We make electric drive components in series on our own lines. Builders of small machine tools and robots buy axis drives from us, and they need a flange-mounted AC servo motor that drives a ball screw or gear input directly. It stops, reverses and holds position all day beside coolant and oil splash. The amplifier, its cables and its stop circuit exist already. No holding brake is needed.

We plan 20,000 motors a year. New tools must pay for themselves within two years, and we have no skilled hand labour to spare before final assembly.

| Need | Target or limit |
|---|---|
| Continuous output, 40 °C air, no forced cooling | 850 W; 5.39 N m at 1500 rpm |
| Peak torque; top speed | 13.8 N m; 3000 rpm |
| Supply | Three-phase, 200 V |
| Shaft load | 490 N radial at the tip; 98 N axial, either way |
| Torque ripple without current | At most 2% of rated torque |
| Position signals | 8192 pulses a turn; angle known at standstill; turns counted with mains off (amplifier gives 5 V and a 3.6 V battery) |
| Machine face | 130 square, pilot 110 h7 × 6, four M8 bolts on a 145 circle, tightened from behind |
| Shaft end | Plain, 19 h6 × 40, tip 58 in front of the face |
| Cable sets | MIL-C-5015 box receptacles 18-10 (power) and 20-29 (signals), both on top |
| Room | 195 behind the face; 120 above the axis; elsewhere within the 130 square |
| Mass | At most 9 kg |
| Protection | IP67 with plugs fitted, apart from the shaft passage |
| Manufacturing cost | At most 190 euros |

Sizes are in mm.

The designer's answer:

**1. What the axis does to the motor**

5.39 N m × 157 rad/s is 847 W. The peak is 2.6 times the rated torque and reverses, so neither core may slip on its seat. The tip load bends the shaft and tilts the rotor. The thrust acts both ways, so one bearing must locate the rotor.

**2. A round core between four machine bolts**

The M8 bolts stand 72.5 from the axis, and their heads need a straight path for a key. So the frame is a cross with arms 77 wide, whose inner corners are cut back to 62.6 from the axis. A 118 core leaves about 3 of wall there, under 0.5 deep grooves. A 122 core would leave 1.1.

With a 76 bore and 55 of length, rated torque needs 5.39 / (2π × 0.038² × 0.055) = 10.8 kPa of shear at the bore, and the peak 27.7 kPa. That is reasonable for NdFeB magnets without a fan.

**3. Windings short enough for the room behind the face**

A distributed winding must span a 45° pole, and its ends would stand out about 25. Coils on single teeth stand out 8.4. The difference at both ends, 33, would take the motor from 175 to 208 behind the face, past the 195 limit. A needle can also wind tooth coils without hand work.

I take twelve teeth and eight poles. Each coil has 26 turns of 1.1 copper wire, and four coils in series make a phase. I estimate 0.81 N m/A with warm magnets:

- Rated current: 5.39 / 0.81 = 6.7 A. Peak: 17 A.
- Induced voltage at 3000 rpm: 0.81 / √3 × 314 = 147 V of the 200 V supply, before the winding's drop under load.
- Copper loss hot, with 4.1 m of wire a coil: 3 × 6.7² × 0.41 Ω = 55 W.

Folded polyester liners 0.25 thick insulate the slots. Wedges close them after winding.

**4. A rotor that turns smoothly**

Twelve slots and eight poles cog every 15°. Two rows of eight magnets, stepped by 7.5°, set the two halves against each other. I estimate 0.04 N m, against 0.46 for straight rows. The step costs 1 − cos 15° = 3.4% of torque. Skewed slots would do the same, but they make liners and winding harder.

One lamination serves both rows: its keyway stands 3.75° off a pole, and the rear half goes on turned over. The stack is pressed on, 0.04 tight at nominal size, so that reversing torque doesn't work the key. At 3000 rpm each 27 g magnet pulls about 90 N. The 0.3 glass band carries 8 × 90 / 2π = 115 N over 8.25 mm², or 14 MPa. It leaves 0.7 of air.

**5. Gripping the core when the frame is hot**

The finned frame is 6063-T6, extruded and sawn. A die-cast frame would need a larger die, and its brittle alloy suits a lasting shrink stress badly.

The core is 0.115 to 0.255 larger than the bore. At 170 °C the bore opens by about 0.42, so every core drops in. At 100 °C unequal expansion takes back about 0.11. The smallest core keeps only a few microns, yet 0.005 still holds nearly 30 N m. The largest core puts about 69,000 × 0.255 / 118 = 149 MPa into the frame on average, and more in its thin corners, perhaps past the yield strength of 170. Before release, that peak and its relaxation when hot must be worked out. Set screws would avoid this narrow window, but they distort the core.

Shrinking pulls the uneven wall out of round. The end faces and both bracket registers are therefore turned afterwards, true to the stator bore.

**6. Pilot, face and front bearing in one chucking**

With a closed front, the bearing seat would have to be bored from behind, in another set-up than the pilot. I make the seat a through bore and close it with a separate bearing cover. Three M5 screws clamp the bearing between this cover and a steel retainer. The cover also gives access to the oil seal.

The price is a thin pilot rim, 0.5 at its mouth, which needs care in handling.

**7. Shaft and bearings under 490 N**

The bearing centres are 99 apart, and the tip is 71 ahead of the front one. The front bearing carries 490 × 170 / 99 = 841 N, the rear one 351 N.

The weakest section is the root of the 19 shaft end: 490 × 40 / 673 = 29 MPa bending. With peak torsion it reaches 34 MPa, or at most 68 at the 1.2 fillet. C45 bears about 250 in rotating bending.

A 6206 locates the rotor in front. A 6204 slides behind against a 130 N wave washer, so heat can't jam the pair. With thrust and preload, the 6206 sees 0.56 × 841 + 2.1 × 228 = 950 N: (19,500 / 950)³ is 8,600 million turns, or 96,000 h at 1500 rpm.

**8. Reading the angle behind a hot motor**

A code disc on the motor shaft would save two bearings. But it would sit about 140 behind the front bearing, and 60 K of heating moves steel against aluminium by about 0.1, half of the 0.2 optical gap. The encoder therefore has its own housing and two bonded 688 bearings. A bellows coupling drives it without backlash and takes 0.4 of end float.

The disc has 2048 lines, and fourfold interpolation makes 8192 pulses. A magnet in the encoder shaft gives the angle at standstill, and two switches count turns on the battery. Building this unit ourselves, rather than buying it complete, serves the cost aim.

**9. Dry joints and leads that can be reached**

O-rings of 1.5 cord, squeezed by 23%, seal both bracket spigots and the encoder cover. A rubber grommet seals the power pedestal and holds each lead.

The four power leads lie coiled in the pedestal, so the receptacle lifts to be soldered. The thirteen encoder wires form a loop that lets the cover draw back 90, so the plug mates in the open. The earth lead ends under its own screw in the rear bracket.

**Making**

- Both brackets, bearing cover, pedestal, encoder housing and encoder cover: die-cast A380, drafted, with about 0.5 left on machined faces. A 40,000 euro die, assumed, costs 1 euro a piece over two years.
- Laminations: punched from 0.5 M400-50A and bonded, 110 a core.
- Retainer: stamped S355, then recessed and tapped.
- Shaft: C45, turned and ground.
- End insulators, dust ring and grommet: moulded.
- Liners and wedges: die cut and folded hot.
- Bought: main and encoder bearings, seals, magnets, coupling, disc, reticle, LED, receptacles and screws.

**Assembly and service**

1. Stack, line, wind, wedge and varnish the stator. Shrink it in, turn the registers and paint the frame.
2. Fit the grommet, the rear bracket, and the pedestal with its wired receptacle.
3. Build the rotor with its bearings, retainer, front bracket and bearing cover. Slide it in from the front and tighten four M6 screws.
4. Fit the encoder, and tighten its coupling through holes in the housing.
5. Mate the plug, close the cover, store the angle offset, and test.

For a new oil seal, only the bearing cover comes off. Two dowels keep the retainer in line meanwhile. The shaft must be held back, since the wave washer can push it 1.2 forward and the coupling takes only 0.4.

**Check against the brief**

| Target | Verdict |
|---|---|
| Continuous output | To be tested: winding temperature at 40 °C, turning and holding still |
| Peak torque, top speed, 200 V supply | To be tested; 17 A and 147 V expected |
| Shaft load | Met: 68 of 250 MPa in the shaft, 950 of 19,500 N on the front bearing, 351 × 100 / 132 + 130 / 4 = 298 N on the most loaded front M6 screw (proof load 11,600 N in class 8.8) |
| Torque ripple | To be tested; under 1% expected |
| Position signals | To be tested, once the boards' circuits and firmware are designed; 2048 × 4 = 8192 pulses expected |
| Machine face, shaft end | Met: 130 square, pilot 110 h7 × 6, four 9 mm holes on 145, each with 9.9 beside its axis for head and key; 19 h6 × 40, tip at 58 |
| Receptacles | 18-10 and 20-29, on top; pin order not matched yet |
| Room | Met: 175 of 195 behind, 109 of 120 above, 130 square |
| Mass | Met by estimate: between 7 and 8 of 9 kg |
| IP67 | To be tested |
| Cost, tool payback | Not costed; extrusion, die castings, machine-wound coils and our own encoder serve it. Piece cost and two-year payback must still be calculated |
| No skilled hand work before final assembly | Missed: leads and coil links are spliced and laced on the stator. They need a connection ring that a machine can join, and the detector an automatic setting station |

Still open:

- The shrink fit has little margin when hot: the smallest core comes loose at about 105 °C, so the frame must stay below 100 °C in the heat test. The design needs narrower core and bore limits, or a pin against turning.
- Bearing seats are plain aluminium; an O-ring resists creep at the rear, which an endurance test must confirm.
- No sensor watches the winding, so overload protection rests with the amplifier. We must confirm that its trip suits this winding.
- Unplugging the signal cable loses the turn count, though not the angle; we must ask whether that will do.
- The order of the pins in both receptacles must still be matched to their data sheets and the existing cables.

design.py (build123d, millimetres) builds the pieces and their assembly, and ends with product, the parts list, where each made piece names the folder of its shop programs. Its other words: bodies: what moves as one, the first standing still; joins: how the copies of a body hold; joints: a tree, each at 0 in the pose drawn; flexible: thin and springy; cables: drawn only; order: each copy with the way it comes from, and how far; show: about six seconds of the product at work; stands: false if it is held, hung or bolted down; mounted: what a wall, door or bench holds; in_place: wound, tied or threaded where it sits; carries: the load of its use; yearly: how many are made in a year; spec: the ratings, loads, sizes and flows of such a product; drives: what moves each axis; tools: tool points with their payload; tolerances: datums, sizes and fits that matter, by piece. Part 1 of 3:

FILE: design.py
"""Flange-mounted AC servo motor: 850 W, 5.39 N m, 1500 rpm, 200 V, 12 slots and 8 poles, with an optical encoder."""

from functools import cache
from math import atan2, cos, degrees, dist, hypot, pi, radians, sin, sqrt, tan

from build123d import *


# Round pieces are built along their own Z, with Y up. A station (_AT) is a distance rearward from the mounting face.
STOCK = 0.5  # a side, on the faces of die castings that are machined
PITCH = {2: 0.4, 2.5: 0.45, 3: 0.5, 4: 0.7, 5: 0.8, 6: 1.0}
CLEARANCE = {2: 2.4, 2.5: 2.9, 3: 3.4, 4: 4.5, 5: 5.5, 6: 6.6}
LEAD_IN = 0.5
ROOT_R, FINE_ROOT_R = 0.8, 0.6  # in the corners of castings and mouldings
UPRIGHT = (Align.CENTER, Align.CENTER, Align.MIN)

# Machine face: 130 mm servo flange, pilot 110 h7, four M8 bolts on a 145 circle
FLANGE, FLANGE_R, FLANGE_PLATE, FLANGE_T = 130, 23, 4.5, 12
PILOT_D, PILOT_H = 110, 6
MOUNT_CIRCLE, MOUNT_HOLE, MOUNT_CHAMFER, MOUNT_BOSS = 145, 9, 10.2, 17
HALF = FLANGE / 2

# Frame: a cross whose corners leave room for the mounting bolts
FRAME_AT, FRAME_L = FLANGE_T, 98
ARM, ARM_ROOT = 38.5, 50
FINS, FIN_T, FIN_ROOT_R, LEDGE_T = (0, 5.5, 11, 17, 23.5, 30.5), 1.5, 62.5, 2.5
TOP_GROOVES, TOP_GROOVE_DEPTH = ((28.5, 32.5), (34, 37)), 2
REED_COUNT, REED_PITCH, REED_W, REED_DEPTH = 9, 1.5, 0.9, 0.5
TIE_CIRCLE, TIE_ANGLE, TIE_M, TIE_L = 132, 30, 6, 16
TIE_COUNTERBORE, TIE_SINK, TIE_THREAD = 11, 6.5, 14
FRAME_BORE, FRAME_REAR_BORE, FRAME_EXTRUDED_BORE = 118, 117, 116
FRONT_SPIGOT_D, REAR_SPIGOT_D = FRAME_BORE + 0.5, FRAME_REAR_BORE + 0.5  # the frame's two registers and end faces are sized last, true to the bore of the shrunk-in stator
SPIGOT_L, SPIGOT_INNER_R = 6, 55
SPIGOT_LIMITS, RUN_OUT = [0, 0.025], 0.03  # both brackets are a transition fit in those H7 registers, which keeps the shaft square to the mounting face
CORD, GROOVE_W, GROOVE_DEPTH, GROOVE_FROM = 1.5, 2, 1.15, 1.8  # O-rings in the spigots
WINDOW_L, WINDOW_W, WINDOW_R, WINDOW_SHIFT = 10.5, 18, 4.5, 10.25  # lead window under the pedestal, behind the core
LABEL_AT, LABEL_L, LABEL_W, LABEL_T, LABEL_R = 38, 37, 26, 0.1, 1.5

# Bearing cover, the pocketed disc in the pilot
COVER_AT, COVER_T, COVER_R, COVER_LIP_R, COVER_LIP_T = -PILOT_H, 8, 50.25, 51.5, 1
POCKETS, POCKET_IN, POCKET_OUT, POCKET_DEPTH, POCKET_RIB, POCKET_BOSS = 12, 26, 47, 4.5, 3.5, 8
CLAMP_CIRCLE, CLAMP_ANGLE, CLAMP_M, CLAMP_L, CLAMP_COUNTERBORE, CLAMP_SINK = 88, 30, 5, 25, 9.5, 6
SEALING_D, SEALING_T = 9, 1  # rings under those screws
PILOT_RING_BORE, PILOT_RING_CORD, PILOT_RING_AT = 100, 3.5, -2.9
REBATE_R, REBATE_AT, RECESS_R = 53.1, -0.9, 50.5  # with the cover's lip, the rebate makes a groove 4.1 wide that squeezes the ring by 19%
REBATE_MOUTH_R, REBATE_LEAD = 54.1, 2.7  # a lead-in of 20 degrees that starts outside the ring
SEAL_D, SEAL_W, SEAL_AT, SEAL_BACK_D, SEAL_FIT = 45, 7, -5.5, 42, 0.25

# Main bearings (bore, outside, width, outside of the inner ring) and what holds them
FRONT_BEARING, FRONT_BEARING_AT = (30, 62, 16, 40), 5
REAR_BEARING, REAR_BEARING_AT = (20, 47, 14, 28.6), 105
FRONT_BEARING_END = FRONT_BEARING_AT + FRONT_BEARING[2]
RETAINER_T, RETAINER_BORE, RETAINER_D, RETAINER_EAR, RETAINER_RECESS, RETAINER_RECESS_D = 6, 54, 84, 9, 2.5, FRONT_BEARING[1] + 0.2
DOWEL_R, DOWEL_D, DOWEL_L, DOWEL_PRESS, DOWEL_PLAY = 37, 4, 12, 0.02, 0.4  # two dowels keep the retainer in line while its screws are out
RETAINER_AT = FRONT_BEARING_END - RETAINER_RECESS
HUB_AT = RETAINER_AT - 0.15  # the screws spring the retainer down by this nip, so that it grips the narrowest bearing too
FRONT_CLIP = (28.6, 1.5, 1.6, 3.5)  # DIN 471 for 30: groove diameter, thickness, groove width, breadth
WAVE_GAP, WAVE_T, WAVE_BORE, WAVE_D, WAVE_PRELOAD = 2, 0.7, 40, 46.4, 0.2
CREEP_RING_AT = REAR_BEARING_AT + REAR_BEARING[2] / 2  # an O-ring in the rear seat keeps the sliding ring from creeping when the seat is hot

# Stator
CORE_AT, SHEET, SHEETS = 36, 0.5, 110
CORE_L = SHEET * SHEETS
CORE_END = CORE_AT + CORE_L
SHRINK_FIT, STATOR_LIMITS = 0.18, [-0.03, 0.075]  # the frame goes on at 170 C, and still grips the smallest core at 100 C
SLOTS, STATOR_D, STATOR_BORE = 12, FRAME_BORE + SHRINK_FIT, 76
TOOTH_W, SHOE_Y, YOKE_Y, SLOT_MOUTH, SLOT_R = 11, 40.5, 51.5, 3, 0.6
PEG_CIRCLE, PEG_HOLE, PEGS = 111, 3, 6
LINER_T, LINER_LIP, LINER_OVER, LINER_PLAY = 0.25, 3.7, 2.2, 0.05  # it stands out at both ends, for creepage
LINER_L = CORE_L + 2 * LINER_OVER
WEDGE_T, WEDGE_FROM, WEDGE_BEND = 0.35, TOOTH_W / 2 + SLOT_R, 2  # it laps the liner's lips by 3.1: over 4 from wire to steel
CAP_H, CHEEK_H, CHEEK_T, INSULATOR_D, INSULATOR_T = 3.6, 8.6, 1.8, 115, 1.8
WIRE, ENAMEL, WIRE_PITCH, WIRE_BEND, FIRST_TURN_Y = 1.1, 0.02, 1.2, 2, 50.6
LAYERS = ((0, 7), (7, 1), (1, 7), (5, 0))  # first and last place of each layer, from the yoke: 26 turns, and a lane of 2.7 for the winding needle
TAIL_H, TAIL_Y = 9.5, 45

# Rotor
POLES, ROTOR_BORE, ROTOR_FLAT, MAGNET_T, MAGNET_W, NIB_H = 8, 36, 30, 7, 20, 1.2
SKEW = 7.5  # half a cogging period between the two halves of the stack: cogging stays under 1% of the rated torque, cold or warm
MAGNET_L, HALF_STACK = CORE_L / 2, SHEETS // 2
MAGNET_R = ROTOR_FLAT + MAGNET_T
BAND_T, BALANCE_T, BALANCE_BORE = 0.3, 4, ROTOR_BORE - 0.04  # the rings stay tight when hot
KEY_W, KEY_H, KEY_L, KEY_FLOOR, KEY_ROOF = 10, 8, 45, 13, 21.3  # DIN 6885 for 36
KEY_AT = CORE_AT + CORE_L / 2

# Shaft: end 19 h6 x 40
TIP_AT, END_D, END_L, END_CHAMFER, END_FILLET, COLLAR_D, CENTRE_D = -58, 19, 40, 0.8, 1.2, 28, 4
END_RUN_OUT = 0.02
COLLAR_END, JOURNAL_LEAD = 1, 30  # a cone, clear of the seal's heel, leads up to the front journal
SHOULDER_D, CORE_SEAT_D, NECK_D, TAIL_D = 39, ROTOR_BORE + 0.04, 26, 8
REAR_JOURNAL_END, TAIL_L, TAIL_PLAY = REAR_BEARING_AT + REAR_BEARING[2] + 1, 6.5, 0.02
TAIL_END = REAR_JOURNAL_END + TAIL_L
JOURNAL_FIT, JOURNAL_LIMITS = 0.008, [-0.006, 0.003]  # k5
ROTOR_BORE_LIMITS = [-0.055, 0.015]  # the stack is always tight on its seat, so reversing torque doesn't work the key

# Rear bracket
REAR_AT, REAR_PLATE = FRAME_AT + FRAME_L, 5
REAR_SEAT_LIMITS = [-0.016, 0.009]  # H7 on the bearing's diameter
REGISTER_D, REGISTER_PLAY, REGISTER_GROOVE, ENCODER_SEAT, ENCODER_PILOT_D, ENCODER_PILOT_H, TAIL_HOLE = 81, 0.08, 1.2, 10, 54, 4, 18
EARTH_R, EARTH_ANGLE, EARTH_FACE, EARTH_M, EARTH_L, LUG_T, LUG_L, LOCK_WASHER_T = 33.5, 270, -1, 4, 8, 0.8, 13, 0.5

# Encoder cover
HOOD_AT, HOOD_L, HOOD_R, HOOD_WALL, HOOD_DRAFT = REAR_AT + REAR_PLATE, 60, 42.2, 3, 1
HOOD_FINS, HOOD_FIN_TIP, HOOD_RIBS, HOOD_RIB_TIP = (-17.4, -8.7, 0, 8.7, 17.4), 47.5, (31, 40.5, 50), 45.3
HOOD_CIRCLE, HOOD_M, HOOD_SCREW_L, HOOD_EAR_T, HOOD_EAR_W, HOOD_THREAD, HOOD_BORE_L = 106, 4, 10, 4, 11, 7.5, 6

# Receptacles to MIL-C-5015: station, top above the axis, flange, hole square, thread, bore, rear shell, opening under it
POWER = dict(at=88, top=109, flange=35, holes=27, thread=28.6, bore=23.9, rear=25, room=31)  # MS3102A18-10P, 1 1/8-18 UNEF
SIGNAL = dict(at=154, top=88, flange=38, holes=29.4, thread=31.75, bore=27.1, rear=28, room=33)  # MS3102A20-29P, 1 1/4-18 UNEF
SHELL_H, SHELL_FLANGE_T, SHELL_REAR_L, SHELL_PITCH, SHELL_THREADS, SHELL_M, SHELL_SCREW_L = 21.7, 2.5, 9, 1.411, 9, 3, 10
INSERT_TOP, PIN_TOP, CUP_L, SHELL_THREAD_DEPTH = 5, 17, 5, 8.5
POWER_PINS = [(-4, -4), (-4, 4), (4, 4), (4, -4)]  # insert 18-10, clockwise from the key on the pins' face. A, B, C: phases; D: earth
SIGNAL_PINS = [(9 * cos(radians(15 + 30 * k)), 9 * sin(radians(15 + 30 * k))) for k in range(12)] + [(4.4, 0), (0, 4.4), (-4.4, 0), (0, -4.4), (0, 0)]
GASKET_T, GASKET_SET = 1, 0.8  # free and squeezed
SPRING_WASHER_D, SPRING_WASHER_T = 5.9, 0.7

# Pedestals under the receptacles
PEDESTAL_W, PEDESTAL_DRAFT, HOOD_KNEE, HOOD_BLEND = 39, 1, 39.5, 5
FOOT_AT = HALF + GASKET_SET
PEDESTAL_H = POWER["top"] - SHELL_H - GASKET_SET - FOOT_AT
FOOT_FRONT, FOOT_REAR, FOOT_W, FOOT_H, FOOT_SLOPE_H = 23, 21, 41, 3.2, 6.2
FOOT_SCREW_L, FOOT_THREAD, CORED_LEAD = 30, 5.3, 7  # the power receptacle's screws pass through its pedestal into the frame
FOOT_SEAL, FOOT_SEAL_R, FOOT_SEAL_ROOM = 36, 4, 0.7  # the grommet's flange lies in a recess; the metal round it bears on the frame, bare on bare, and earths the pedestal
CHUTE_L, CHUTE_WALL, CHUTE_PLAY, RIM_D, RIM_W, RIM_H = 11, 1.2, 0.05, 29.2, 1, 1.2  # on the grommet under the foot
LEAD_D, LEAD_AT, LEAD_LANES = 1.7, 101, (-4.8, -1.6, 1.6, 4.8)  # ETFE wire for 600 V and 150 C, and where it passes the grommet's floor
LEAD_BEND, LEAD_DIVE, LEAD_COIL_R, LEAD_RISE = 6.4, 8, 12.8, 2.1  # their slack in the pedestal; they climb by the rise in a quarter turn
LEAD_TOE_IN, LEAD_INNER_R = 20, 11  # each starts inside the coil, so that it passes the others on their way down
HOOD_TOP = SIGNAL["top"] - SHELL_H - GASKET_SET

# Encoder
ENCODER_AT, HOUSING_D, HOUSING_H, DECK_T = REAR_AT + ENCODER_SEAT, 59, 34, 3
ENCODER_CIRCLE, ENCODER_M, ENCODER_SCREW_L, ENCODER_EAR_T = 67, 3, 10, 3
SMALL_BEARING, SMALL_CLIP, SPACER_L, HOUSING_LIP, HOUSING_LIP_D = (8, 16, 5, 10.6), (7.6, 0.8, 0.9, 1.5), 2, 1.5, 13.5
DECK_AT = ENCODER_AT + HOUSING_H
SMALL_REAR_AT = DECK_AT - HOUSING_LIP - SMALL_BEARING[2]
SMALL_FRONT_AT = SMALL_REAR_AT - SPACER_L - SMALL_BEARING[2]
COUPLING_AT, COUPLING_D, COUPLING_L, COUPLING_HUB = REAR_JOURNAL_END, 15, 19, TAIL_L
GRUB_M, GRUB_L, GRUB_FROM, GRUB_ANGLES, ACCESS_D = 3, 3, 3, (90, 180), 8  # two set screws a hub; holes in the housing's wall reach the rear pair
GRUB_AT = (COUPLING_AT + GRUB_FROM, COUPLING_AT + COUPLING_L - GRUB_FROM)
BOND_GAP = 0.03  # for the retaining compound in and round the small bearings
SPINDLE_AT = COUPLING_AT + COUPLING_L - COUPLING_HUB
RETICLE_L, RETICLE_W, RETICLE_T, RETICLE_CORNER, RETICLE_SINK, RETICLE_PLAY, BEAM_HOLE = 12, 7, 1.5, 1.5, 0.2, 0.06, 5
OPTICAL_GAP = 0.2  # between the chrome faces of reticle and disc, under four line pitches; only machined faces and the glass set it
RETICLE_AT = DECK_AT - RETICLE_SINK
DISC_AT, DISC_D, DISC_BORE, DISC_T, DISC_HUB_D, DISC_HUB_T, TRACK_R = RETICLE_AT + RETICLE_T + OPTICAL_GAP, 42, 10, 1, 18, 1, 17.5
DUST_H, DUST_WALL, DUST_LIP = 11, 2, 2
BOARD_AT, BOARD_T, BOARD_CIRCLE, BOARD_M, BOARD_SCREW_L, BOARD_HOLE = DECK_AT + DUST_H, 1.6, 50, 2.5, 20, 2.7
DETECTOR_W, DETECTOR_Y, DETECTOR_T, DETECTOR_M, DETECTOR_SCREW_L, DETECTOR_HOLE = 26, (-24.4, -12.2), 1, 2, 5, 2.2
DETECTOR_SCREWS, DETECTOR_PAD = [(-9.5, -15.5), (9.5, -15.5)], 1.5  # the board hangs under the deck, where it can be set while the disc is read
DETECTOR_AT = DECK_AT - DECK_T - DETECTOR_PAD - DETECTOR_T
STACKER_Y, STACKER_PINS, STACKER_PITCH, STACKER_SLOT, STACKER_HOLE = -23, 6, 1.27, 2, 0.65
LED_AT, LED_D, LED_H, LED_RIM_D, LED_RIM_T, LED_LEADS, LED_HOLE = BOARD_AT - 1.5, 4.7, 6, 5.4, 0.4, 2.54, 0.7
SPINDLE_END, NOSE_D, ANGLE_MAGNET_D, ANGLE_MAGNET_T, ANGLE_MAGNET_SEAT = BOARD_AT - 1, 9, 6, 2.5, 6.1  # a magnet in the shaft's end, under the main board's sensors
PLUG_Y, PLUG_WAYS, PLUG_PITCH, HARNESS_BEND, HARNESS_TURN_AT = 24.5, 13, 1.25, 2.9, 126


def polar(radius, angle):
    return radius * cos(radians(angle)), radius * sin(radians(angle))


def circle_of(diameter, count, first=0):
    return [polar(diameter / 2, first + k * 360 / count) for k in range(count)]


def square_of(side):
    return [(x * side / 2, y * side / 2) for x, y in ((1, 1), (-1, 1), (-1, -1), (1, -1))]


def turned_by(points, angle):
    c, s = polar(1, angle)
    return [(p[0] * c - p[1] * s, p[0] * s + p[1] * c, *p[2:]) for p in points]


def mirrored(points):
    """The other half of an outline that is symmetric about Y."""
    return [(-p[0], *p[1:]) for p in reversed(points) if abs(p[0]) > 1e-9]


def lean(height, angle):
    return height * tan(radians(angle))


MOUNT_HOLES = circle_of(MOUNT_CIRCLE, 4, 45)
TIE_HOLES = circle_of(TIE_CIRCLE, 4, TIE_ANGLE)
CLAMP_HOLES = circle_of(CLAMP_CIRCLE, 3, CLAMP_ANGLE)
HOOD_HOLES = circle_of(HOOD_CIRCLE, 4, 45)
ENCODER_HOLES = circle_of(ENCODER_CIRCLE, 2)
BOARD_HOLES = circle_of(BOARD_CIRCLE, 4, 45)
PEG_HOLES = circle_of(PEG_CIRCLE, PEGS)
EARTH_HOLE = polar(EARTH_R, EARTH_ANGLE)
FOOT_HOLES = square_of(POWER["holes"])
DOWEL_HOLES = [polar(DOWEL_R, CLAMP_ANGLE + angle) for angle in (180, 300)]
CROSS = [p for k in range(4) for p in turned_by([(HALF, ARM, 1), (ARM_ROOT, ARM, 1.5), (ARM, ARM_ROOT, 1.5), (ARM, HALF, 1)], 90 * k)]


def outline(points, plane=Plane.XY):
    """A closed outline; a third number rounds that corner."""
    with BuildSketch(plane) as sketch:
        Polygon(*[p[:2] for p in points], align=None)
        for radius in sorted({p[2] for p in points if len(p) > 2}):
            corners = [p[:2] for p in points if p[2:] == (radius,)]
            fillet([v for v in sketch.vertices() if any(dist((v.X, v.Y), c) < 1e-5 for c in corners)], radius)
    return sketch.sketch


def section(points):
    """Half of a round piece, as (radius, z)."""
    return outline(points, Plane.XZ)


def level(z):
    return Plane.XY.offset(z)


def cone(d, z0, z1, draft):
    """A boss or core pin, d across at its tip z1, that widens toward z0."""
    with BuildPart() as pin:
        revolve(section([(0, z0), (d / 2 + lean(abs(z1 - z0), draft), z0), (d / 2, z1), (0, z1)]), Axis.Z)
    return pin.part


def inside_corners(builder):
    """The sharp hollow edges of a piece that is being built."""
    seen, hollow = {}, ShapeList()
    for face in builder.faces():
        for edge in face.edges():
            normal = face.normal_at(edge @ 0.5)
            if edge in seen and seen[edge].cross(normal).dot(edge % 0.5) > 0.2:
                hollow.append(edge)
            seen[edge] = normal
    return hollow


def tap_drill_depth(size, depth):
    return depth + 2 * PITCH[size]


def tapped(size, depth):
    """A blind tapped hole, from z = 0 downward."""
    core, drilled = (size - PITCH[size]) / 2, tap_drill_depth(size, depth)
    with BuildPart() as hole:
        revolve(section([(0, 0), (size / 2, 0), (size / 2, -depth), (core, -depth), (core, -drilled), (0, -drilled - lean(core, 20))]), Axis.Z)
    return hole.part


def rib(inner, outer, thickness, z0, z1):
    """A drafted rib along X, of that thickness at its top z1."""
    root = thickness / 2 + lean(abs(z1 - z0), 2)
    with BuildPart() as web:
        extrude(outline([(-root, z0), (root, z0), (thickness / 2, z1), (-thickness / 2, z1)], Plane.YZ.offset(inner)), outer - inner)
    return web.part


def spigot(d, way, start=GROOVE_FROM, play=0):
    """The turned outside of a spigot with its O-ring groove, from its root at z = 0 to the far side of the groove."""
    r, bottom = (d - play) / 2, d / 2 - GROOVE_DEPTH
    steps = [(r, 0), (r, start), (bottom, start), (bottom, start + GROOVE_W), (r, start + GROOVE_W)]
    return [(x, way * z) for x, z in steps]


# ---------------------------------------------------------------- front end

FRONT_SEAT_R = FRONT_BEARING[1] / 2
RECESS_AT = COVER_AT + COVER_T
FRONT_WEB_AT = RECESS_AT + 3.5
SPIGOT_END = FLANGE_T + SPIGOT_L
OUTSIDE_R = 86  # clears the flange's corners
FRONT_FACE_CUT = [(OUTSIDE_R, 0), (PILOT_D / 2, 0), (PILOT_D / 2, -PILOT_H + 0.4), (PILOT_D / 2 - 0.4, -PILOT_H)]
FRONT_BORE_CUT = [(REBATE_MOUTH_R, -PILOT_H), (REBATE_R, REBATE_LEAD - PILOT_H), (REBATE_R, REBATE_AT), (RECESS_R, REBATE_AT), (RECESS_R, RECESS_AT),
                  (FRONT_SEAT_R + LEAD_IN, RECESS_AT), (FRONT_SEAT_R, RECESS_AT + LEAD_IN), (FRONT_SEAT_R, HUB_AT - LEAD_IN), (FRONT_SEAT_R + LEAD_IN, HUB_AT)]
FRONT_SPIGOT_R = FRONT_SPIGOT_D / 2
CORE_OUT = [(63, -36, 1.5), (63, 25.5, 1.5), (55.8, 24.5, 1.5), (60.5, 8, 8), (60.5, -8, 8), (56.8, -23, 8), (48.4, -36, 1.5)]


@cache
def front_bracket_casting():
    face, joint, hub_end = -STOCK, FLANGE_T + STOCK, HUB_AT + STOCK
    with BuildPart() as casting:
        with BuildSketch(level(face)):
            Circle(OUTSIDE_R)
        extrude(amount=FLANGE_PLATE + STOCK)
        extrude(outline(CROSS, level(face)), joint - face, taper=1)
        with PolarLocations(MOUNT_CIRCLE / 2 + 0.7, 4, 45):
            add(cone(MOUNT_BOSS, 1, joint, 2))
        fillet(inside_corners(casting), ROOT_R)
        with BuildSketch(level(face)):
            RectangleRounded(FLANGE, FLANGE, FLANGE_R)
        extrude(amount=joint - face, taper=1, mode=Mode.INTERSECT)
        with Locations(*TIE_HOLES):
            add(cone(TIE_COUNTERBORE + 3, 1, TIE_SINK + 2, 2))
        Cylinder(SPIGOT_INNER_R + 2, 60, mode=Mode.SUBTRACT)
        # Pilot, web, bearing hub and spigot
        revolve(section([(PILOT_D / 2 + STOCK, -PILOT_H - STOCK), (PILOT_D / 2 + STOCK + 0.25, face, ROOT_R), (FRONT_SPIGOT_R + 1, face), (FRONT_SPIGOT_R + 1, joint),
                         (FRONT_SPIGOT_R + STOCK + 0.25, joint), (FRONT_SPIGOT_R + STOCK, SPIGOT_END + STOCK), (SPIGOT_INNER_R + 0.6, SPIGOT_END + STOCK),
                         (SPIGOT_INNER_R, FRONT_WEB_AT, 2), (FRONT_SEAT_R + 4.6, FRONT_WEB_AT, 2), (FRONT_SEAT_R + 3.9, hub_end), (FRONT_SEAT_R - 0.3, hub_end),
                         (FRONT_SEAT_R - 0.9, RECESS_AT - STOCK), (RECESS_R - STOCK - 0.25, RECESS_AT - STOCK, ROOT_R), (RECESS_R - STOCK, REBATE_AT - STOCK),
                         (REBATE_R - STOCK - 0.35, REBATE_AT - STOCK, ROOT_R), (REBATE_MOUTH_R - 2 * STOCK, -PILOT_H - STOCK)]), Axis.Z)
        with PolarLocations(0, 6, CLAMP_ANGLE):
            add(rib(FRONT_SEAT_R + 2, SPIGOT_INNER_R + 1.5, 2.6, RECESS_AT + 1, SPIGOT_END - 2))
        with Locations(*CLAMP_HOLES):
            add(cone(11, RECESS_AT + 1, hub_end, 2))
            add(cone(CLEARANCE[CLAMP_M] - 1.6, hub_end, RECESS_AT - STOCK, 1.5), mode=Mode.SUBTRACT)
        with Locations(*DOWEL_HOLES):
            add(cone(DOWEL_D + 4, RECESS_AT + 1, hub_end, 2))
            add(cone(DOWEL_D - 1.3, hub_end, RECESS_AT - STOCK, 1.8), mode=Mode.SUBTRACT)
        fillet([e for e in inside_corners(casting) if dist(tuple(e @ 0.5)[:2], (0, 0)) < SPIGOT_INNER_R + 1 and (e @ 0.5).Z > RECESS_AT], ROOT_R)
        # Cored holes, and a core-out in each arm of the cross
        with Locations(*MOUNT_HOLES):
            add(cone(MOUNT_HOLE - 1.6, joint, face, 2), mode=Mode.SUBTRACT)
        with Locations(*TIE_HOLES):
            add(cone(TIE_COUNTERBORE - 1.4, face, TIE_SINK - STOCK, 3), mode=Mode.SUBTRACT)
            add(cone(CLEARANCE[TIE_M] - 1.4, joint, TIE_SINK - STOCK, 3), mode=Mode.SUBTRACT)
        with BuildSketch(level(joint)):
            with PolarLocations(0, 4):
                add(outline(CORE_OUT))
        extrude(amount=FLANGE_PLATE - joint, taper=2.5, mode=Mode.SUBTRACT)
    return casting.part


def make_front_bracket():
    turned_spigot = [(r, FLANGE_T + z) for r, z in spigot(FRONT_SPIGOT_D, 1)] + [(FRONT_SPIGOT_R, SPIGOT_END - LEAD_IN), (FRONT_SPIGOT_R - LEAD_IN, SPIGOT_END)]
    with BuildPart() as bracket:
        add(front_bracket_casting())
        revolve(section([*FRONT_FACE_CUT, *FRONT_BORE_CUT, (RECESS_R, HUB_AT), (RECESS_R, SPIGOT_END), *turned_spigot[::-1], (OUTSIDE_R, FLANGE_T)]), Axis.Z, mode=Mode.INTERSECT)
        with Locations(Plane.XY.reverse()):
            with Locations(*[(x, -y) for x, y in MOUNT_HOLES]):
                CounterSinkHole(MOUNT_HOLE / 2, MOUNT_CHAMFER / 2, counter_sink_angle=90)
        with Locations(*TIE_HOLES):
            Hole(CLEARANCE[TIE_M] / 2)
            Cylinder(TIE_COUNTERBORE / 2, 2 * TIE_SINK, mode=Mode.SUBTRACT)
        with Locations(*CLAMP_HOLES):
            Hole(CLEARANCE[CLAMP_M] / 2)
        with Locations(*DOWEL_HOLES):
            Hole((DOWEL_D + DOWEL_PLAY) / 2)
    return bracket.part


COVER_SPIGOT_END, COVER_SPIGOT_R, COVER_SPIGOT_IN = FRONT_BEARING_AT - COVER_AT, FRONT_SEAT_R - 0.02, 27.5
SEAL_FLOOR = SEAL_AT + SEAL_W - COVER_AT
COVER_BACK = SEAL_FLOOR + 1.7


def pocket(number, z):
    """One of the pockets between the cover's ribs, at depth z: its walls lean in by the draft."""
    inset, step = lean(z, 5), 360 / POCKETS
    with BuildSketch(level(z)) as cell:
        Polygon((0, 0), polar(2 * POCKET_OUT, number * step), polar(2 * POCKET_OUT, (number + 1) * step), align=None)
        Circle(POCKET_OUT - inset, mode=Mode.INTERSECT)
        Circle(POCKET_IN + inset, mode=Mode.SUBTRACT)
        with PolarLocations(0, 2, number * step, step, endpoint=True):
            Rectangle(2 * COVER_R, POCKET_RIB + 2 * inset, mode=Mode.SUBTRACT)
        with Locations(*CLAMP_HOLES):
            Circle(POCKET_BOSS + inset, mode=Mode.SUBTRACT)
        fillet(cell.vertices(), 2.8 - inset)
    return cell.sketch.face()


def pocket_core(number):
    with BuildPart() as core:
        loft([pocket(number, -STOCK), pocket(number, POCKET_DEPTH)], ruled=True)
        fillet(core.faces().sort_by(Axis.Z)[-1].edges(), 1.5)
    return core.part


@cache
def bearing_cover_casting():
    with BuildPart() as casting:
        revolve(section([(SEAL_D / 2 - STOCK + 0.1, -STOCK), (COVER_LIP_R + 0.05, -STOCK), (COVER_LIP_R - 0.03, COVER_LIP_T), (COVER_R + 0.05, COVER_LIP_T, 0.5), (COVER_R - 0.1, COVER_T + STOCK),
                         (FRONT_SEAT_R + STOCK + 0.2, COVER_T + STOCK, ROOT_R), (FRONT_SEAT_R + STOCK, COVER_SPIGOT_END + STOCK), (COVER_SPIGOT_IN + 0.2, COVER_SPIGOT_END + STOCK),
                         (COVER_SPIGOT_IN - 0.2, COVER_BACK, 1), (SEAL_BACK_D / 2 - STOCK + 0.15, COVER_BACK), (SEAL_BACK_D / 2 - STOCK, SEAL_FLOOR - STOCK),
                         (SEAL_D / 2 - STOCK - 0.3, SEAL_FLOOR - STOCK)]), Axis.Z)
        with PolarLocations(0, len(CLAMP_HOLES)):
            add([pocket_core(k) for k in range(POCKETS // len(CLAMP_HOLES))], mode=Mode.SUBTRACT)
        with Locations(*CLAMP_HOLES):
            add(cone(CLAMP_COUNTERBORE - 1.4, -STOCK, CLAMP_SINK - STOCK, 4), mode=Mode.SUBTRACT)
            add(cone(CLEARANCE[CLAMP_M] - 1.2, COVER_T + STOCK, CLAMP_SINK - STOCK, 4), mode=Mode.SUBTRACT)
    return casting.part


COVER_BORE_CUT = [(SEAL_D / 2 + LEAD_IN, 0), (SEAL_D / 2, LEAD_IN), (SEAL_D / 2, SEAL_FLOOR), (SEAL_BACK_D / 2, SEAL_FLOOR), (SEAL_BACK_D / 2, COVER_SPIGOT_END)]
COVER_REAR_CUT = [(COVER_SPIGOT_R - LEAD_IN, COVER_SPIGOT_END), (COVER_SPIGOT_R, COVER_SPIGOT_END - LEAD_IN), (COVER_SPIGOT_R, COVER_T), (COVER_R + 2, COVER_T)]


def make_bearing_cover():
    with BuildPart() as cover:
        add(bearing_cover_casting())
        revolve(section([*COVER_BORE_CUT, *COVER_REAR_CUT, (COVER_R + 2, 0)]), Axis.Z, mode=Mode.INTERSECT)
        with Locations(*CLAMP_HOLES):
            Hole(CLEARANCE[CLAMP_M] / 2)
            Cylinder(CLAMP_COUNTERBORE / 2, 2 * CLAMP_SINK, mode=Mode.SUBTRACT)
    return cover.part


@cache
def retainer_outline():
    with BuildSketch() as plate:
        Circle(RETAINER_D / 2)
        with PolarLocations(CLAMP_CIRCLE / 2 - RETAINER_EAR, 3, CLAMP_ANGLE):
            SlotCenterToCenter(2 * RETAINER_EAR, 2 * RETAINER_EAR)
        fillet([v for v in plate.vertices() if abs(dist((v.X, v.Y), (0, 0)) - RETAINER_D / 2) < 0.01 and abs(v.Y) > 0.01], 3)
    return plate.sketch


def make_retainer():
    with BuildPart() as retainer:
        extrude(retainer_outline(), RETAINER_T)
        Hole(RETAINER_BORE / 2)
        Cylinder(RETAINER_RECESS_D / 2, 2 * RETAINER_RECESS, mode=Mode.SUBTRACT)
        with Locations(*CLAMP_HOLES):
            Hole(CLAMP_M / 2)
        with Locations(*DOWEL_HOLES):
            Hole((DOWEL_D - DOWEL_PRESS) / 2)
    return retainer.part


# ---------------------------------------------------------------- frame

def reeds(a, b):
    """Fine grooves along the outline from a to b, evenly about its middle."""
    middle, along = (Vector(a) + Vector(b)) / 2, (Vector(b) - Vector(a)).normalized()
    inward = Vector(-along.Y, along.X)
    shape = ((-REED_W / 2, 0), (-REED_W / 6, REED_DEPTH), (REED_W / 6, REED_DEPTH), (REED_W / 2, 0))
    return [tuple(middle + along * ((k - (REED_COUNT - 1) / 2) * REED_PITCH + s) + inward * depth)[:2] for k in range(REED_COUNT) for s, depth in shape]


def frame_profile():
    """One side and the top; the other side and the underside are the same, turned by half a turn."""
    centres = sorted({*FINS, *(-y for y in FINS)})
    edges = [LEDGE_T - ARM, *(y + side * FIN_T / 2 for y in centres for side in (-1, 1)), ARM - LEDGE_T]
    points = [(HALF, -ARM, 0.6)]
    for low, high in zip(edges[::2], edges[1::2]):
        floor = [FIN_ROOT_R if low > FINS[-2] else sqrt(FIN_ROOT_R**2 - y**2) for y in (low, high)]  # shallow over the screw boss
        points += [(HALF, low, 0.6), (floor[0], low + 0.25, 0.6), (floor[1], high - 0.25, 0.6), (HALF, high, 0.6)]
    points += [(HALF, ARM, 0.6), *reeds((HALF, ARM), (ARM_ROOT, ARM)), (ARM_ROOT, ARM), *reeds((ARM_ROOT, ARM), (ARM, ARM_ROOT))]
    flank = [(ARM, ARM_ROOT), *reeds((ARM, ARM_ROOT), (ARM, HALF)), (ARM, HALF, 0.6)]
    for inner, outer in TOP_GROOVES[::-1]:
        flank += [(outer, HALF, 0.6), (outer - 0.3, HALF - TOP_GROOVE_DEPTH, 0.6), (inner + 0.3, HALF - TOP_GROOVE_DEPTH, 0.6), (inner, HALF, 0.6)]
    points += [*flank, *mirrored(flank), *reeds((-ARM, ARM_ROOT), (-ARM_ROOT, ARM)), (-ARM_ROOT, ARM)]
    return points + turned_by(points, 180)


def frame_register(d, bore):
    """(radius, depth) of the seat of a bracket's spigot, from its lead-in to where it runs out into the bore."""
    return [(d / 2 + LEAD_IN, 0), (d / 2, 2 * LEAD_IN), (d / 2, SPIGOT_L), (bore / 2, SPIGOT_L + 2 * LEAD_IN)]


FRONT_REGISTER_CUT = frame_register(FRONT_SPIGOT_D, FRAME_BORE)
REAR_REGISTER_CUT = [(r, FRAME_L - depth) for r, depth in frame_register(REAR_SPIGOT_D, FRAME_REAR_BORE)]
CORE_SHOULDER_CUT = [(FRAME_BORE / 2, CORE_END - FRAME_AT), (FRAME_REAR_BORE / 2, CORE_END - FRAME_AT)]


def top_plane(height, z):
    """A plane on top of a round piece: its X runs rearward, and its Z up."""
    return Plane((0, height, z), x_dir=(0, 0, 1), z_dir=(0, 1, 0))


def make_frame():
    with BuildPart() as frame:
        extrude(outline(frame_profile()), FRAME_L)
        revolve(section([(0, 0), *FRONT_REGISTER_CUT, *CORE_SHOULDER_CUT, *REAR_REGISTER_CUT[::-1], (0, FRAME_L)]), Axis.Z, mode=Mode.SUBTRACT)
        with Locations(*[(x, y, FRAME_L) for x, y in TIE_HOLES], *[Location((x, y, 0), (180, 0, 0)) for x, y in TIE_HOLES]):
            add(tapped(TIE_M, TIE_THREAD), mode=Mode.SUBTRACT)
        with Locations(*[top_plane(HALF, POWER["at"] - FRAME_AT).location * Pos(*spot) for spot in FOOT_HOLES]):
            add(tapped(SHELL_M, FOOT_THREAD), mode=Mode.SUBTRACT)
        with BuildSketch(top_plane(HALF, POWER["at"] + WINDOW_SHIFT - FRAME_AT)):
            RectangleRounded(WINDOW_L, WINDOW_W, WINDOW_R)
        extrude(amount=-12, mode=Mode.SUBTRACT)
        with BuildSketch(top_plane(HALF, POWER["at"] + WINDOW_SHIFT - FRAME_AT)):
            RectangleRounded(WINDOW_L + 2 * LEAD_IN, WINDOW_W + 2 * LEAD_IN, WINDOW_R + LEAD_IN)
        extrude(amount=-LEAD_IN, taper=45, mode=Mode.SUBTRACT)
    return frame.part


def make_label():
    with BuildPart() as label:
        with BuildSketch():
            RectangleRounded(LABEL_L, LABEL_W, LABEL_R)
        extrude(amount=LABEL_T)
    return label.part


# ---------------------------------------------------------------- stator

HALF_SLOT = 180 / SLOTS


def slot_side():
    """From a tooth's shoe to the middle of the slot's floor, with the slot about Y."""
    side = [(lean(SHOE_Y, HALF_SLOT) - SLOT_MOUTH / 2 / cos(radians(HALF_SLOT)), SHOE_Y), (TOOTH_W / 2, SHOE_Y, SLOT_R), (TOOTH_W / 2, YOKE_Y, SLOT_R)]
    return [*turned_by(side, HALF_SLOT), (0, YOKE_Y / cos(radians(HALF_SLOT)), 3)]


def slot_outline():
    side = [(-SLOT_MOUTH / 2, STATOR_BORE / 2 - 1.5), *slot_side()]
    return side + mirrored(side)


def make_stator_lamination():
    with BuildPart() as lamination:
        with BuildSketch():
            Circle(STATOR_D / 2)
            Circle(STATOR_BORE / 2, mode=Mode.SUBTRACT)
            with PolarLocations(0, SLOTS, HALF_SLOT):
                add(outline(slot_outline()), mode=Mode.SUBTRACT)
            with Locations(*PEG_HOLES):
                Circle(PEG_HOLE / 2, mode=Mode.SUBTRACT)
        extrude(amount=SHEET)
    return lamination.part


def make_slot_liner():
    x, y = TOOTH_W / 2, SHOE_Y
    outside = [*turned_by([(x + LINER_LIP, y)], HALF_SLOT), *slot_side()[1:]]
    inside = turned_by([(x + LINER_LIP, y + LINER_T), (x + LINER_T, y + LINER_T, SLOT_R - LINER_T), (x + LINER_T, YOKE_Y - LINER_T, SLOT_R - LINER_T)], HALF_SLOT)
    inside.append((0, (YOKE_Y - LINER_T) / cos(radians(HALF_SLOT)), 3 - LINER_T))
    with BuildPart() as liner:
        extrude(outline([*outside, *mirrored(outside), *(inside + mirrored(inside))[::-1]]), LINER_L)
    return liner.part


def make_slot_wedge():
    """Closes a slot's mouth after winding: it lies on both lips of the liner."""
    under, over = SHOE_Y + LINER_T, SHOE_Y + LINER_T + WEDGE_T
    side = turned_by([(WEDGE_FROM, under), (WEDGE_FROM, over)], HALF_SLOT)
    ridge = [(0, y / cos(radians(HALF_SLOT)), radius) for y, radius in ((under, WEDGE_BEND), (over, WEDGE_BEND + WEDGE_T))]
    with BuildPart() as wedge:
        extrude(outline([*mirrored(side), ridge[0], *side, ridge[1]][::-1]), LINER_L, dir=(0, 0, 1))
    return wedge.part


def make_end_insulator():
    """Caps the twelve teeth at one end of the core; the coils lie between its cheeks."""
    cap, wall = TOOTH_W / 2 - LINER_PLAY, YOKE_Y + LINER_PLAY
    with BuildPart() as insulator:
        with BuildSketch():
            Circle(INSULATOR_D / 2)
            RegularPolygon(wall + 1, SLOTS, major_radius=False, rotation=HALF_SLOT, mode=Mode.SUBTRACT)
        extrude(amount=INSULATOR_T)
        with BuildSketch():
            with PolarLocations(wall + CHEEK_T / 2, SLOTS):
                RectangleRounded(CHEEK_T, 24, 0.6)
            with PolarLocations(SHOE_Y - LINER_PLAY - CHEEK_T / 2, SLOTS):
                RectangleRounded(CHEEK_T, 17, 0.6)
        extrude(amount=CHEEK_H, taper=1)
        with PolarLocations(0, SLOTS):
            add(extrude(outline([(-cap, 0), (cap, 0), (cap - 0.05, CAP_H, 1.2), (0.05 - cap, CAP_H, 1.2)], Plane.YZ.offset(SHOE_Y - 0.5)), YOKE_Y - SHOE_Y + 1, mode=Mode.PRIVATE))
        with Locations(*PEG_HOLES):
            add(cone(PEG_HOLE - 0.25, 0, -2.5, 1))
    return insulator.part


def coil_path():
    """The wire's corners, each with its bend radius. Odd layers step along at the rear end, even layers at the front."""
    sides = []
    for layer, (first, last) in enumerate(LAYERS):
        step = 1 if last > first else -1
        run = [(hand, place, layer) for place in range(first, last + step, step) for hand in (step, -step)]
        sides += run[1:] if layer else run
    sides.pop()
    reach = CORE_L / 2 + CAP_H + WIRE / 2 + 0.05

    def corner(side, end, height):
        hand, place, layer = side
        return (hand * (TOOTH_W / 2 + LINER_T + WIRE_PITCH * (layer + 0.5)), FIRST_TURN_Y - place * WIRE_PITCH, end * height), WIRE_BEND + layer * WIRE_PITCH

    def tail(side):
        (x, y, z), _ = corner(side, 1, CORE_L / 2 + TAIL_H)
        return [((x, TAIL_Y, z), 0), ((x, y, z), WIRE_BEND)]

    path = tail(sides[0])
    for side, following in zip(sides, sides[1:]):
        height = reach + following[2] * WIRE_PITCH
        path += [corner(side, -side[0], height), corner(following, -side[0], height)]
    return path + tail(sides[-1])[::-1]


def make_coil():
    path = [(Vector(p), r) for p, r in coil_path()]
    with BuildPart() as coil:
        with BuildLine() as wire:
            start = path[0][0]
            for (before, _), (corner, radius), (after, _) in zip(path, path[1:], path[2:]):
                into, out = (corner - before).normalized(), (after - corner).normalized()
                setback = lean(radius, into.get_angle(out) / 2)
                Line(start, corner - into * setback)
                start = corner + out * setback
                TangentArc(corner - into * setback, start, tangent=into)
            Line(start, path[-1][0])
        with BuildSketch(Plane(path[0][0], z_dir=(0, 1, 0))):
            Circle(WIRE / 2 + ENAMEL)
        sweep(path=wire.wire())
    return coil.part


# ---------------------------------------------------------------- rotor

CORE_SEAT_AT, CORE_SEAT_END = CORE_AT - BALANCE_T, CORE_END + BALANCE_T + 2


def shaft_profile():
    """(radius, station) from the tip to the tail."""
    front, rear, collar_at = (FRONT_BEARING[0] + JOURNAL_FIT) / 2, (REAR_BEARING[0] + JOURNAL_FIT) / 2, TIP_AT + END_L
    groove, groove_at, tail = FRONT_CLIP[0] / 2, FRONT_BEARING_AT - FRONT_CLIP[2], (TAIL_D - TAIL_PLAY) / 2
    return [(END_D / 2 - END_CHAMFER, TIP_AT), (END_D / 2, TIP_AT + END_CHAMFER), (END_D / 2, collar_at, END_FILLET), (COLLAR_D / 2 - LEAD_IN, collar_at), (COLLAR_D / 2, collar_at + 1),
            (COLLAR_D / 2, COLLAR_END), (front, COLLAR_END + lean(front - COLLAR_D / 2, 90 - JOURNAL_LEAD)), (front, groove_at), (groove, groove_at), (groove, FRONT_BEARING_AT), (front, FRONT_BEARING_AT),
            (front, FRONT_BEARING_END), (SHOULDER_D / 2 - LEAD_IN, FRONT_BEARING_END), (SHOULDER_D / 2, FRONT_BEARING_END + LEAD_IN), (SHOULDER_D / 2, CORE_SEAT_AT), (CORE_SEAT_D / 2, CORE_SEAT_AT),
            (CORE_SEAT_D / 2, CORE_SEAT_END - 1.5), (CORE_SEAT_D / 2 - LEAD_IN, CORE_SEAT_END), (NECK_D / 2, CORE_SEAT_END, 1), (NECK_D / 2, REAR_BEARING_AT), (rear, REAR_BEARING_AT),
            (rear, REAR_JOURNAL_END - LEAD_IN), (rear - LEAD_IN, REAR_JOURNAL_END), (tail, REAR_JOURNAL_END), (tail, TAIL_END - LEAD_IN), (tail - LEAD_IN, TAIL_END)]


TAIL_CENTRE_D = 2


def make_shaft():
    length = TAIL_END - TIP_AT
    with BuildPart() as shaft:
        revolve(section([(0, CENTRE_D / 2 / tan(radians(30))), (CENTRE_D / 2, 0), *[(p[0], p[1] - TIP_AT, *p[2:]) for p in shaft_profile()],
                         (TAIL_CENTRE_D / 2, length), (0, length - TAIL_CENTRE_D / 2 / tan(radians(30)))]), Axis.Z)
        with BuildSketch(top_plane(KEY_FLOOR, KEY_AT - TIP_AT)):
            SlotOverall(KEY_L, KEY_W)
        extrude(amount=KEY_H, mode=Mode.SUBTRACT)
    return shaft.part


def make_key():
    with BuildPart() as key:
        with BuildSketch():
            SlotOverall(KEY_L, KEY_W)
        extrude(amount=KEY_H)
    return key.part


def rotor_outline():
    """Eight flats for the magnets, with a nib between each two."""
    x = MAGNET_W / 2 + 0.05
    flat = [(x, ROTOR_FLAT + NIB_H, 0.3), (x, ROTOR_FLAT), (-x, ROTOR_FLAT), (-x, ROTOR_FLAT + NIB_H, 0.3)]
    return [p for k in range(POLES) for p in turned_by(flat, k * 360 / POLES)]


# The keyway stands half the skew off a pole, so the rear half of the stack, which goes on turned over, is skewed against the front half.
KEYWAY = turned_by([(KEY_W / 2 + 0.03, KEY_FLOOR), (KEY_W / 2 + 0.03, KEY_ROOF, 0.3), (-KEY_W / 2 - 0.03, KEY_ROOF, 0.3), (-KEY_W / 2 - 0.03, KEY_FLOOR)], -SKEW / 2)


def make_rotor_lamination():
    with BuildPart() as lamination:
        extrude(outline(rotor_outline()), SHEET)
        Hole(ROTOR_BORE / 2)
        extrude(outline(KEYWAY), SHEET, mode=Mode.SUBTRACT)
    return lamination.part


def make_magnet():
    with BuildPart() as magnet:
        with BuildSketch():
            with Locations((0, -ROTOR_FLAT)):
                Circle(MAGNET_R)
            Rectangle(MAGNET_W, 2 * MAGNET_T, align=(Align.CENTER, Align.MIN), mode=Mode.INTERSECT)
        extrude(amount=MAGNET_L)
    return magnet.part


def tube(outside, bore, length):
    with BuildPart() as ring:
        revolve(section([(bore / 2, 0), (outside / 2, 0), (outside / 2, length), (bore / 2, length)]), Axis.Z)
    return ring.part


def make_magnet_band():  # the tape runs in a circle from magnet to magnet
    return tube(2 * (MAGNET_R + BAND_T), 2 * MAGNET_R, CORE_L)


def make_balance_ring():
    bore = BALANCE_BORE / 2
    with BuildPart() as ring:
        revolve(section([(bore + LEAD_IN, 0), (MAGNET_R, 0), (MAGNET_R, BALANCE_T), (bore, BALANCE_T), (bore, LEAD_IN)]), Axis.Z)
    return ring.part


# ---------------------------------------------------------------- rear bracket

REAR_SEAT_R, REAR_SPIGOT_R, REGISTER_R = REAR_BEARING[1] / 2 + 0.008, REAR_SPIGOT_D / 2, (REGISTER_D - REGISTER_PLAY) / 2
REAR_SEAT_FLOOR = REAR_BEARING_AT + REAR_BEARING[2] + WAVE_GAP - REAR_AT
REAR_BOSS_END = ENCODER_SEAT + ENCODER_PILOT_H
ENCODER_PILOT_R = ENCODER_PILOT_D / 2 - 0.01
CREEP_GROOVE = CREEP_RING_AT - REAR_AT - GROOVE_W / 2
REAR_BORE_CUT = [(REAR_SEAT_R + LEAD_IN, -SPIGOT_L), (REAR_SEAT_R, -SPIGOT_L + LEAD_IN), (REAR_SEAT_R, REAR_SEAT_FLOOR), (TAIL_HOLE / 2, REAR_SEAT_FLOOR), (TAIL_HOLE / 2, REAR_BOSS_END)]
REAR_STEPS_CUT = [(ENCODER_PILOT_R - LEAD_IN, REAR_BOSS_END), (ENCODER_PILOT_R, REAR_BOSS_END - LEAD_IN), (ENCODER_PILOT_R, ENCODER_SEAT),
                  (REGISTER_R - LEAD_IN, ENCODER_SEAT), (REGISTER_R, ENCODER_SEAT - LEAD_IN)]

@cache
def rear_bracket_casting():
    joint, back, end, seat, top = -STOCK, REAR_PLATE + STOCK, -SPIGOT_L - STOCK, ENCODER_SEAT + STOCK, REAR_BOSS_END + STOCK
    with BuildPart() as casting:
        extrude(outline(CROSS, level(joint)), back - joint, taper=1.5)
        Cylinder(SPIGOT_INNER_R + 2, 60, mode=Mode.SUBTRACT)
        # Spigot, dished web, bearing hub and the encoder's seat
        revolve(section([(REAR_SPIGOT_R + STOCK, end), (REAR_SPIGOT_R + STOCK + 0.25, joint), (REAR_SPIGOT_R + 2, joint), (REAR_SPIGOT_R + 2, back),
                         (REGISTER_R + STOCK + 0.2, back), (REGISTER_R + STOCK, seat), (ENCODER_PILOT_R + STOCK + 0.2, seat), (ENCODER_PILOT_R + STOCK, top),
                         (TAIL_HOLE / 2 - STOCK, top), (TAIL_HOLE / 2 - STOCK - 0.2, REAR_SEAT_FLOOR - STOCK), (REAR_SEAT_R - 0.9, REAR_SEAT_FLOOR - STOCK), (REAR_SEAT_R - 0.3, end),
                         (REAR_SEAT_R + 3.7, end), (REAR_SEAT_R + 4.3, ENCODER_SEAT - 3.5, 1.5), (REGISTER_R - 4, ENCODER_SEAT - 3.5, 1.5), (REGISTER_R - 3.5, 1.2, 2),
                         (SPIGOT_INNER_R - 0.6, 1.2, 1.5), (SPIGOT_INNER_R - 0.1, end)]), Axis.Z)
        with PolarLocations(0, 6):
            add(rib(REAR_SEAT_R + 2, REGISTER_R - 3, 2.6, ENCODER_SEAT - 2, -1.5))
            add(rib(REGISTER_R - 3, SPIGOT_INNER_R + 1, 2.6, 3, -1.5))
        with PolarLocations(0, 1, EARTH_ANGLE):  # ties the earth boss to the hub
            add(rib(REAR_SEAT_R + 2, EARTH_R, 5, ENCODER_SEAT - 2, EARTH_FACE + 1))
        fillet(inside_corners(casting), FINE_ROOT_R)
        with Locations(*HOOD_HOLES):
            add(cone(8.5, 3, end, 2))
            add(cone(2.5, back, REAR_PLATE - HOOD_THREAD, 1.5), mode=Mode.SUBTRACT)
        with Locations(*ENCODER_HOLES):
            add(cone(7, ENCODER_SEAT - 2, -2, 2))
        with Locations(EARTH_HOLE):
            add(cone(9, ENCODER_SEAT - 2, EARTH_FACE, 2))
            add(cone(2.5, seat, EARTH_FACE, 1.5), mode=Mode.SUBTRACT)
        with Locations(*TIE_HOLES):
            add(cone(CLEARANCE[TIE_M] - 1.4, back, joint, 3), mode=Mode.SUBTRACT)
    return casting.part


def make_rear_bracket():
    register = [(r, REAR_PLATE + z) for r, z in spigot(REGISTER_D, 1, REGISTER_GROOVE, REGISTER_PLAY)]
    with BuildPart() as bracket:
        add(rear_bracket_casting())
        revolve(section([*REAR_BORE_CUT, *REAR_STEPS_CUT, *register[::-1], (OUTSIDE_R, REAR_PLATE), (OUTSIDE_R, 0), *spigot(REAR_SPIGOT_D, -1),
                         (REAR_SPIGOT_R, LEAD_IN - SPIGOT_L), (REAR_SPIGOT_R - LEAD_IN, -SPIGOT_L)]), Axis.Z, mode=Mode.INTERSECT)
        with Locations((0, 0, CREEP_GROOVE)):
            Cylinder(REAR_BEARING[1] / 2 + GROOVE_DEPTH, GROOVE_W, align=UPRIGHT, mode=Mode.SUBTRACT)
        with Locations(*TIE_HOLES):
            Hole(CLEARANCE[TIE_M] / 2)
        with Locations(*[(x, y, REAR_PLATE) for x, y in HOOD_HOLES]):
            add(tapped(HOOD_M, HOOD_THREAD), mode=Mode.SUBTRACT)
        with Locations(*ENCODER_HOLES):
            Hole(ENCODER_M / 2)
        with Locations(EARTH_HOLE):
            Hole(EARTH_M / 2)
    return bracket.part


# ---------------------------------------------------------------- pedestal and encoder cover

def pedestal_room(size, plane):
    """The inside of a pedestal at its top: a square with a screw boss in each corner."""
    inside = size["room"]
    with BuildSketch(plane) as room:
        Rectangle(inside, inside)
        with Locations(*square_of(size["holes"] + 8)):
            RectangleRounded(14.4, 14.4, 3.2, mode=Mode.SUBTRACT)
        fillet([v for v in room.vertices() if max(abs(v.X), abs(v.Y)) > inside / 2 - 0.01], 1.5)
    return room.sketch


def foot_outline():
    with BuildSketch(level(-GASKET_SET)) as foot:
        with Locations(((FOOT_REAR - FOOT_FRONT) / 2, 0)):
            RectangleRounded(FOOT_FRONT + FOOT_REAR, FOOT_W, 2)
    return foot.sketch


def foot_seal_outline(room=0):
    with BuildSketch() as seal:
        RectangleRounded(FOOT_SEAL + 2 * room, FOOT_SEAL + 2 * room, FOOT_SEAL_R + room)
    return seal.sketch


@cache
def pedestal_casting():
    top, side = PEDESTAL_H + STOCK, PEDESTAL_W + 2 * lean(PEDESTAL_H, PEDESTAL_DRAFT)
    flank = PEDESTAL_W / 2 + lean(PEDESTAL_H - FOOT_SLOPE_H, PEDESTAL_DRAFT)
    with BuildPart() as casting:
        with BuildSketch():
            RectangleRounded(side, side, 2)
        extrude(amount=top, taper=PEDESTAL_DRAFT)
        extrude(foot_outline(), GASKET_SET + FOOT_H, taper=2)
        # The sloping toe on the side toward the flange
        with BuildSketch(level(FOOT_H)):
            with Locations((-FOOT_FRONT + 5.4, 0)):
                RectangleRounded(10, 2 * flank - 0.2, 1.8)
        with BuildSketch(level(FOOT_SLOPE_H)):
            with Locations((-flank + 3.5, 0)):
                RectangleRounded(6.6, 2 * flank - 0.6, 1.8)
        loft()
        extrude(level(-GASKET_SET) * foot_seal_outline(FOOT_SEAL_ROOM), GASKET_SET, taper=5, mode=Mode.SUBTRACT)
        extrude(pedestal_room(POWER, level(top)), -top - 1, taper=2, mode=Mode.SUBTRACT)  # open at the foot
        fillet(inside_corners(casting), FINE_ROOT_R)
        with Locations(*FOOT_HOLES):
            add([cone(2.5, z, z + way * CORED_LEAD, 3) for z, way in ((0, 1), (top, -1))], mode=Mode.SUBTRACT)
    return casting.part


def make_pedestal():
    with BuildPart() as pedestal:
        add(pedestal_casting())
        split(bisect_by=level(PEDESTAL_H), keep=Keep.BOTTOM)
        with Locations(*FOOT_HOLES):
            Hole(CLEARANCE[SHELL_M] / 2)
    return pedestal.part


def chute_outline(inset):
    with BuildSketch() as chute:
        with Locations((WINDOW_SHIFT, 0)):
            RectangleRounded(WINDOW_L - 2 * inset, WINDOW_W - 2 * inset, WINDOW_R - inset)
    return chute.sketch


def make_lead_grommet():
    """The pedestal's gasket, of 50 Shore A. Its rim centres the pedestal; its chute lines the frame's window, reaches past the rear spigot's edge, and holds each lead in its floor."""
    with BuildPart() as grommet:
        extrude(foot_seal_outline(), GASKET_T)
        with BuildSketch(level(GASKET_T)):
            Circle(RIM_D / 2)
            Circle(RIM_D / 2 - RIM_W, mode=Mode.SUBTRACT)
            Rectangle(RIM_D, WINDOW_W, align=(Align.MIN, Align.CENTER), mode=Mode.SUBTRACT)
        extrude(amount=RIM_H)
        extrude(chute_outline(CHUTE_PLAY), -CHUTE_L)
        extrude(level(GASKET_T) * chute_outline(CHUTE_WALL), CHUTE_WALL - CHUTE_L - GASKET_T, mode=Mode.SUBTRACT)
        with Locations(*[(LEAD_AT - POWER["at"], y) for y in LEAD_LANES]):
            Hole(LEAD_D / 2)
        with Locations(*FOOT_HOLES):
            Hole(CLEARANCE[SHELL_M] / 2)
    return grommet.part


HOOD_PEDESTAL = top_plane(HOOD_TOP, SIGNAL["at"] - HOOD_AT)
HOOD_ROOM_R = REGISTER_D / 2 - 0.3


def hood_fin(root, tip):
    """A cooling fin along X, thicker toward the cover's mouth."""
    with BuildPart() as fin:
        for z, more in ((-STOCK, lean(HOOD_L, 0.7)), (HOOD_L, 0)):
            add(outline([(root, -1.4 - more), (tip + more, -0.6 - more, 0.45), (tip + more, 0.6 + more, 0.45), (root, 1.4 + more)], level(z)))
        loft(ruled=True)
    return fin.part


def hood_room():
    return section([(0, -STOCK), (HOOD_ROOM_R, -STOCK), (HOOD_ROOM_R - lean(HOOD_L, HOOD_DRAFT), HOOD_L - HOOD_WALL, 2), (0, HOOD_L - HOOD_WALL)])


def hood_pedestal():
    """The encoder receptacle's pedestal, whose flanks sweep out into the cover's barrel."""
    top, depth, at = HOOD_TOP + STOCK, 33, SIGNAL["at"] - HOOD_AT
    half = PEDESTAL_W / 2 - lean(STOCK, PEDESTAL_DRAFT)
    wall = [(half, top), (half + lean(depth, PEDESTAL_DRAFT), top - depth)]
    knee = (half + lean(top - HOOD_KNEE, PEDESTAL_DRAFT), HOOD_KNEE)
    flank = [wall[0], (*knee, HOOD_BLEND), (knee[0] + lean(HOOD_KNEE - wall[1][1], 40), wall[1][1])]
    with BuildPart() as block:
        extrude(outline(flank + mirrored(flank)), HOOD_L, dir=(0, 0, 1))
        extrude(outline([(y, at + z) for z, y in wall + mirrored(wall)], Plane.YZ), HOOD_R, both=True, mode=Mode.INTERSECT)
        fillet([e for e in block.edges() if abs((e @ 0).Y - (e @ 1).Y) > 0.1], 2)
    return block.part


@cache
def encoder_cover_casting():
    with BuildPart() as casting:
        revolve(section([(0, -STOCK), (HOOD_R + lean(HOOD_L, HOOD_DRAFT), -STOCK), (HOOD_R, HOOD_L), (0, HOOD_L)]), Axis.Z)
        for side in (0, 180):
            with Locations(*[Rot(0, 0, side) * Pos(0, y) for y in HOOD_FINS]):
                add(hood_fin(36, HOOD_FIN_TIP))
            with Locations(*[Rot(0, 0, side + way * angle) for angle in HOOD_RIBS for way in (1, -1)]):
                add(hood_fin(39, HOOD_RIB_TIP))
        fillet(inside_corners(casting), FINE_ROOT_R)
        with BuildSketch(level(-STOCK)):
            with PolarLocations(HOOD_CIRCLE / 2 - HOOD_EAR_W, 4, 45):
                SlotCenterToCenter(2 * HOOD_EAR_W, HOOD_EAR_W)
        extrude(amount=HOOD_EAR_T + STOCK, taper=3)
        add(hood_pedestal())
        fillet(inside_corners(casting).filter_by_position(Axis.Z, 2 * HOOD_EAR_T, HOOD_L), FINE_ROOT_R)
        revolve(hood_room(), Axis.Z, mode=Mode.SUBTRACT)
        extrude(pedestal_room(SIGNAL, HOOD_PEDESTAL.offset(STOCK)), -33, taper=1.5, mode=Mode.SUBTRACT)
    return casting.part
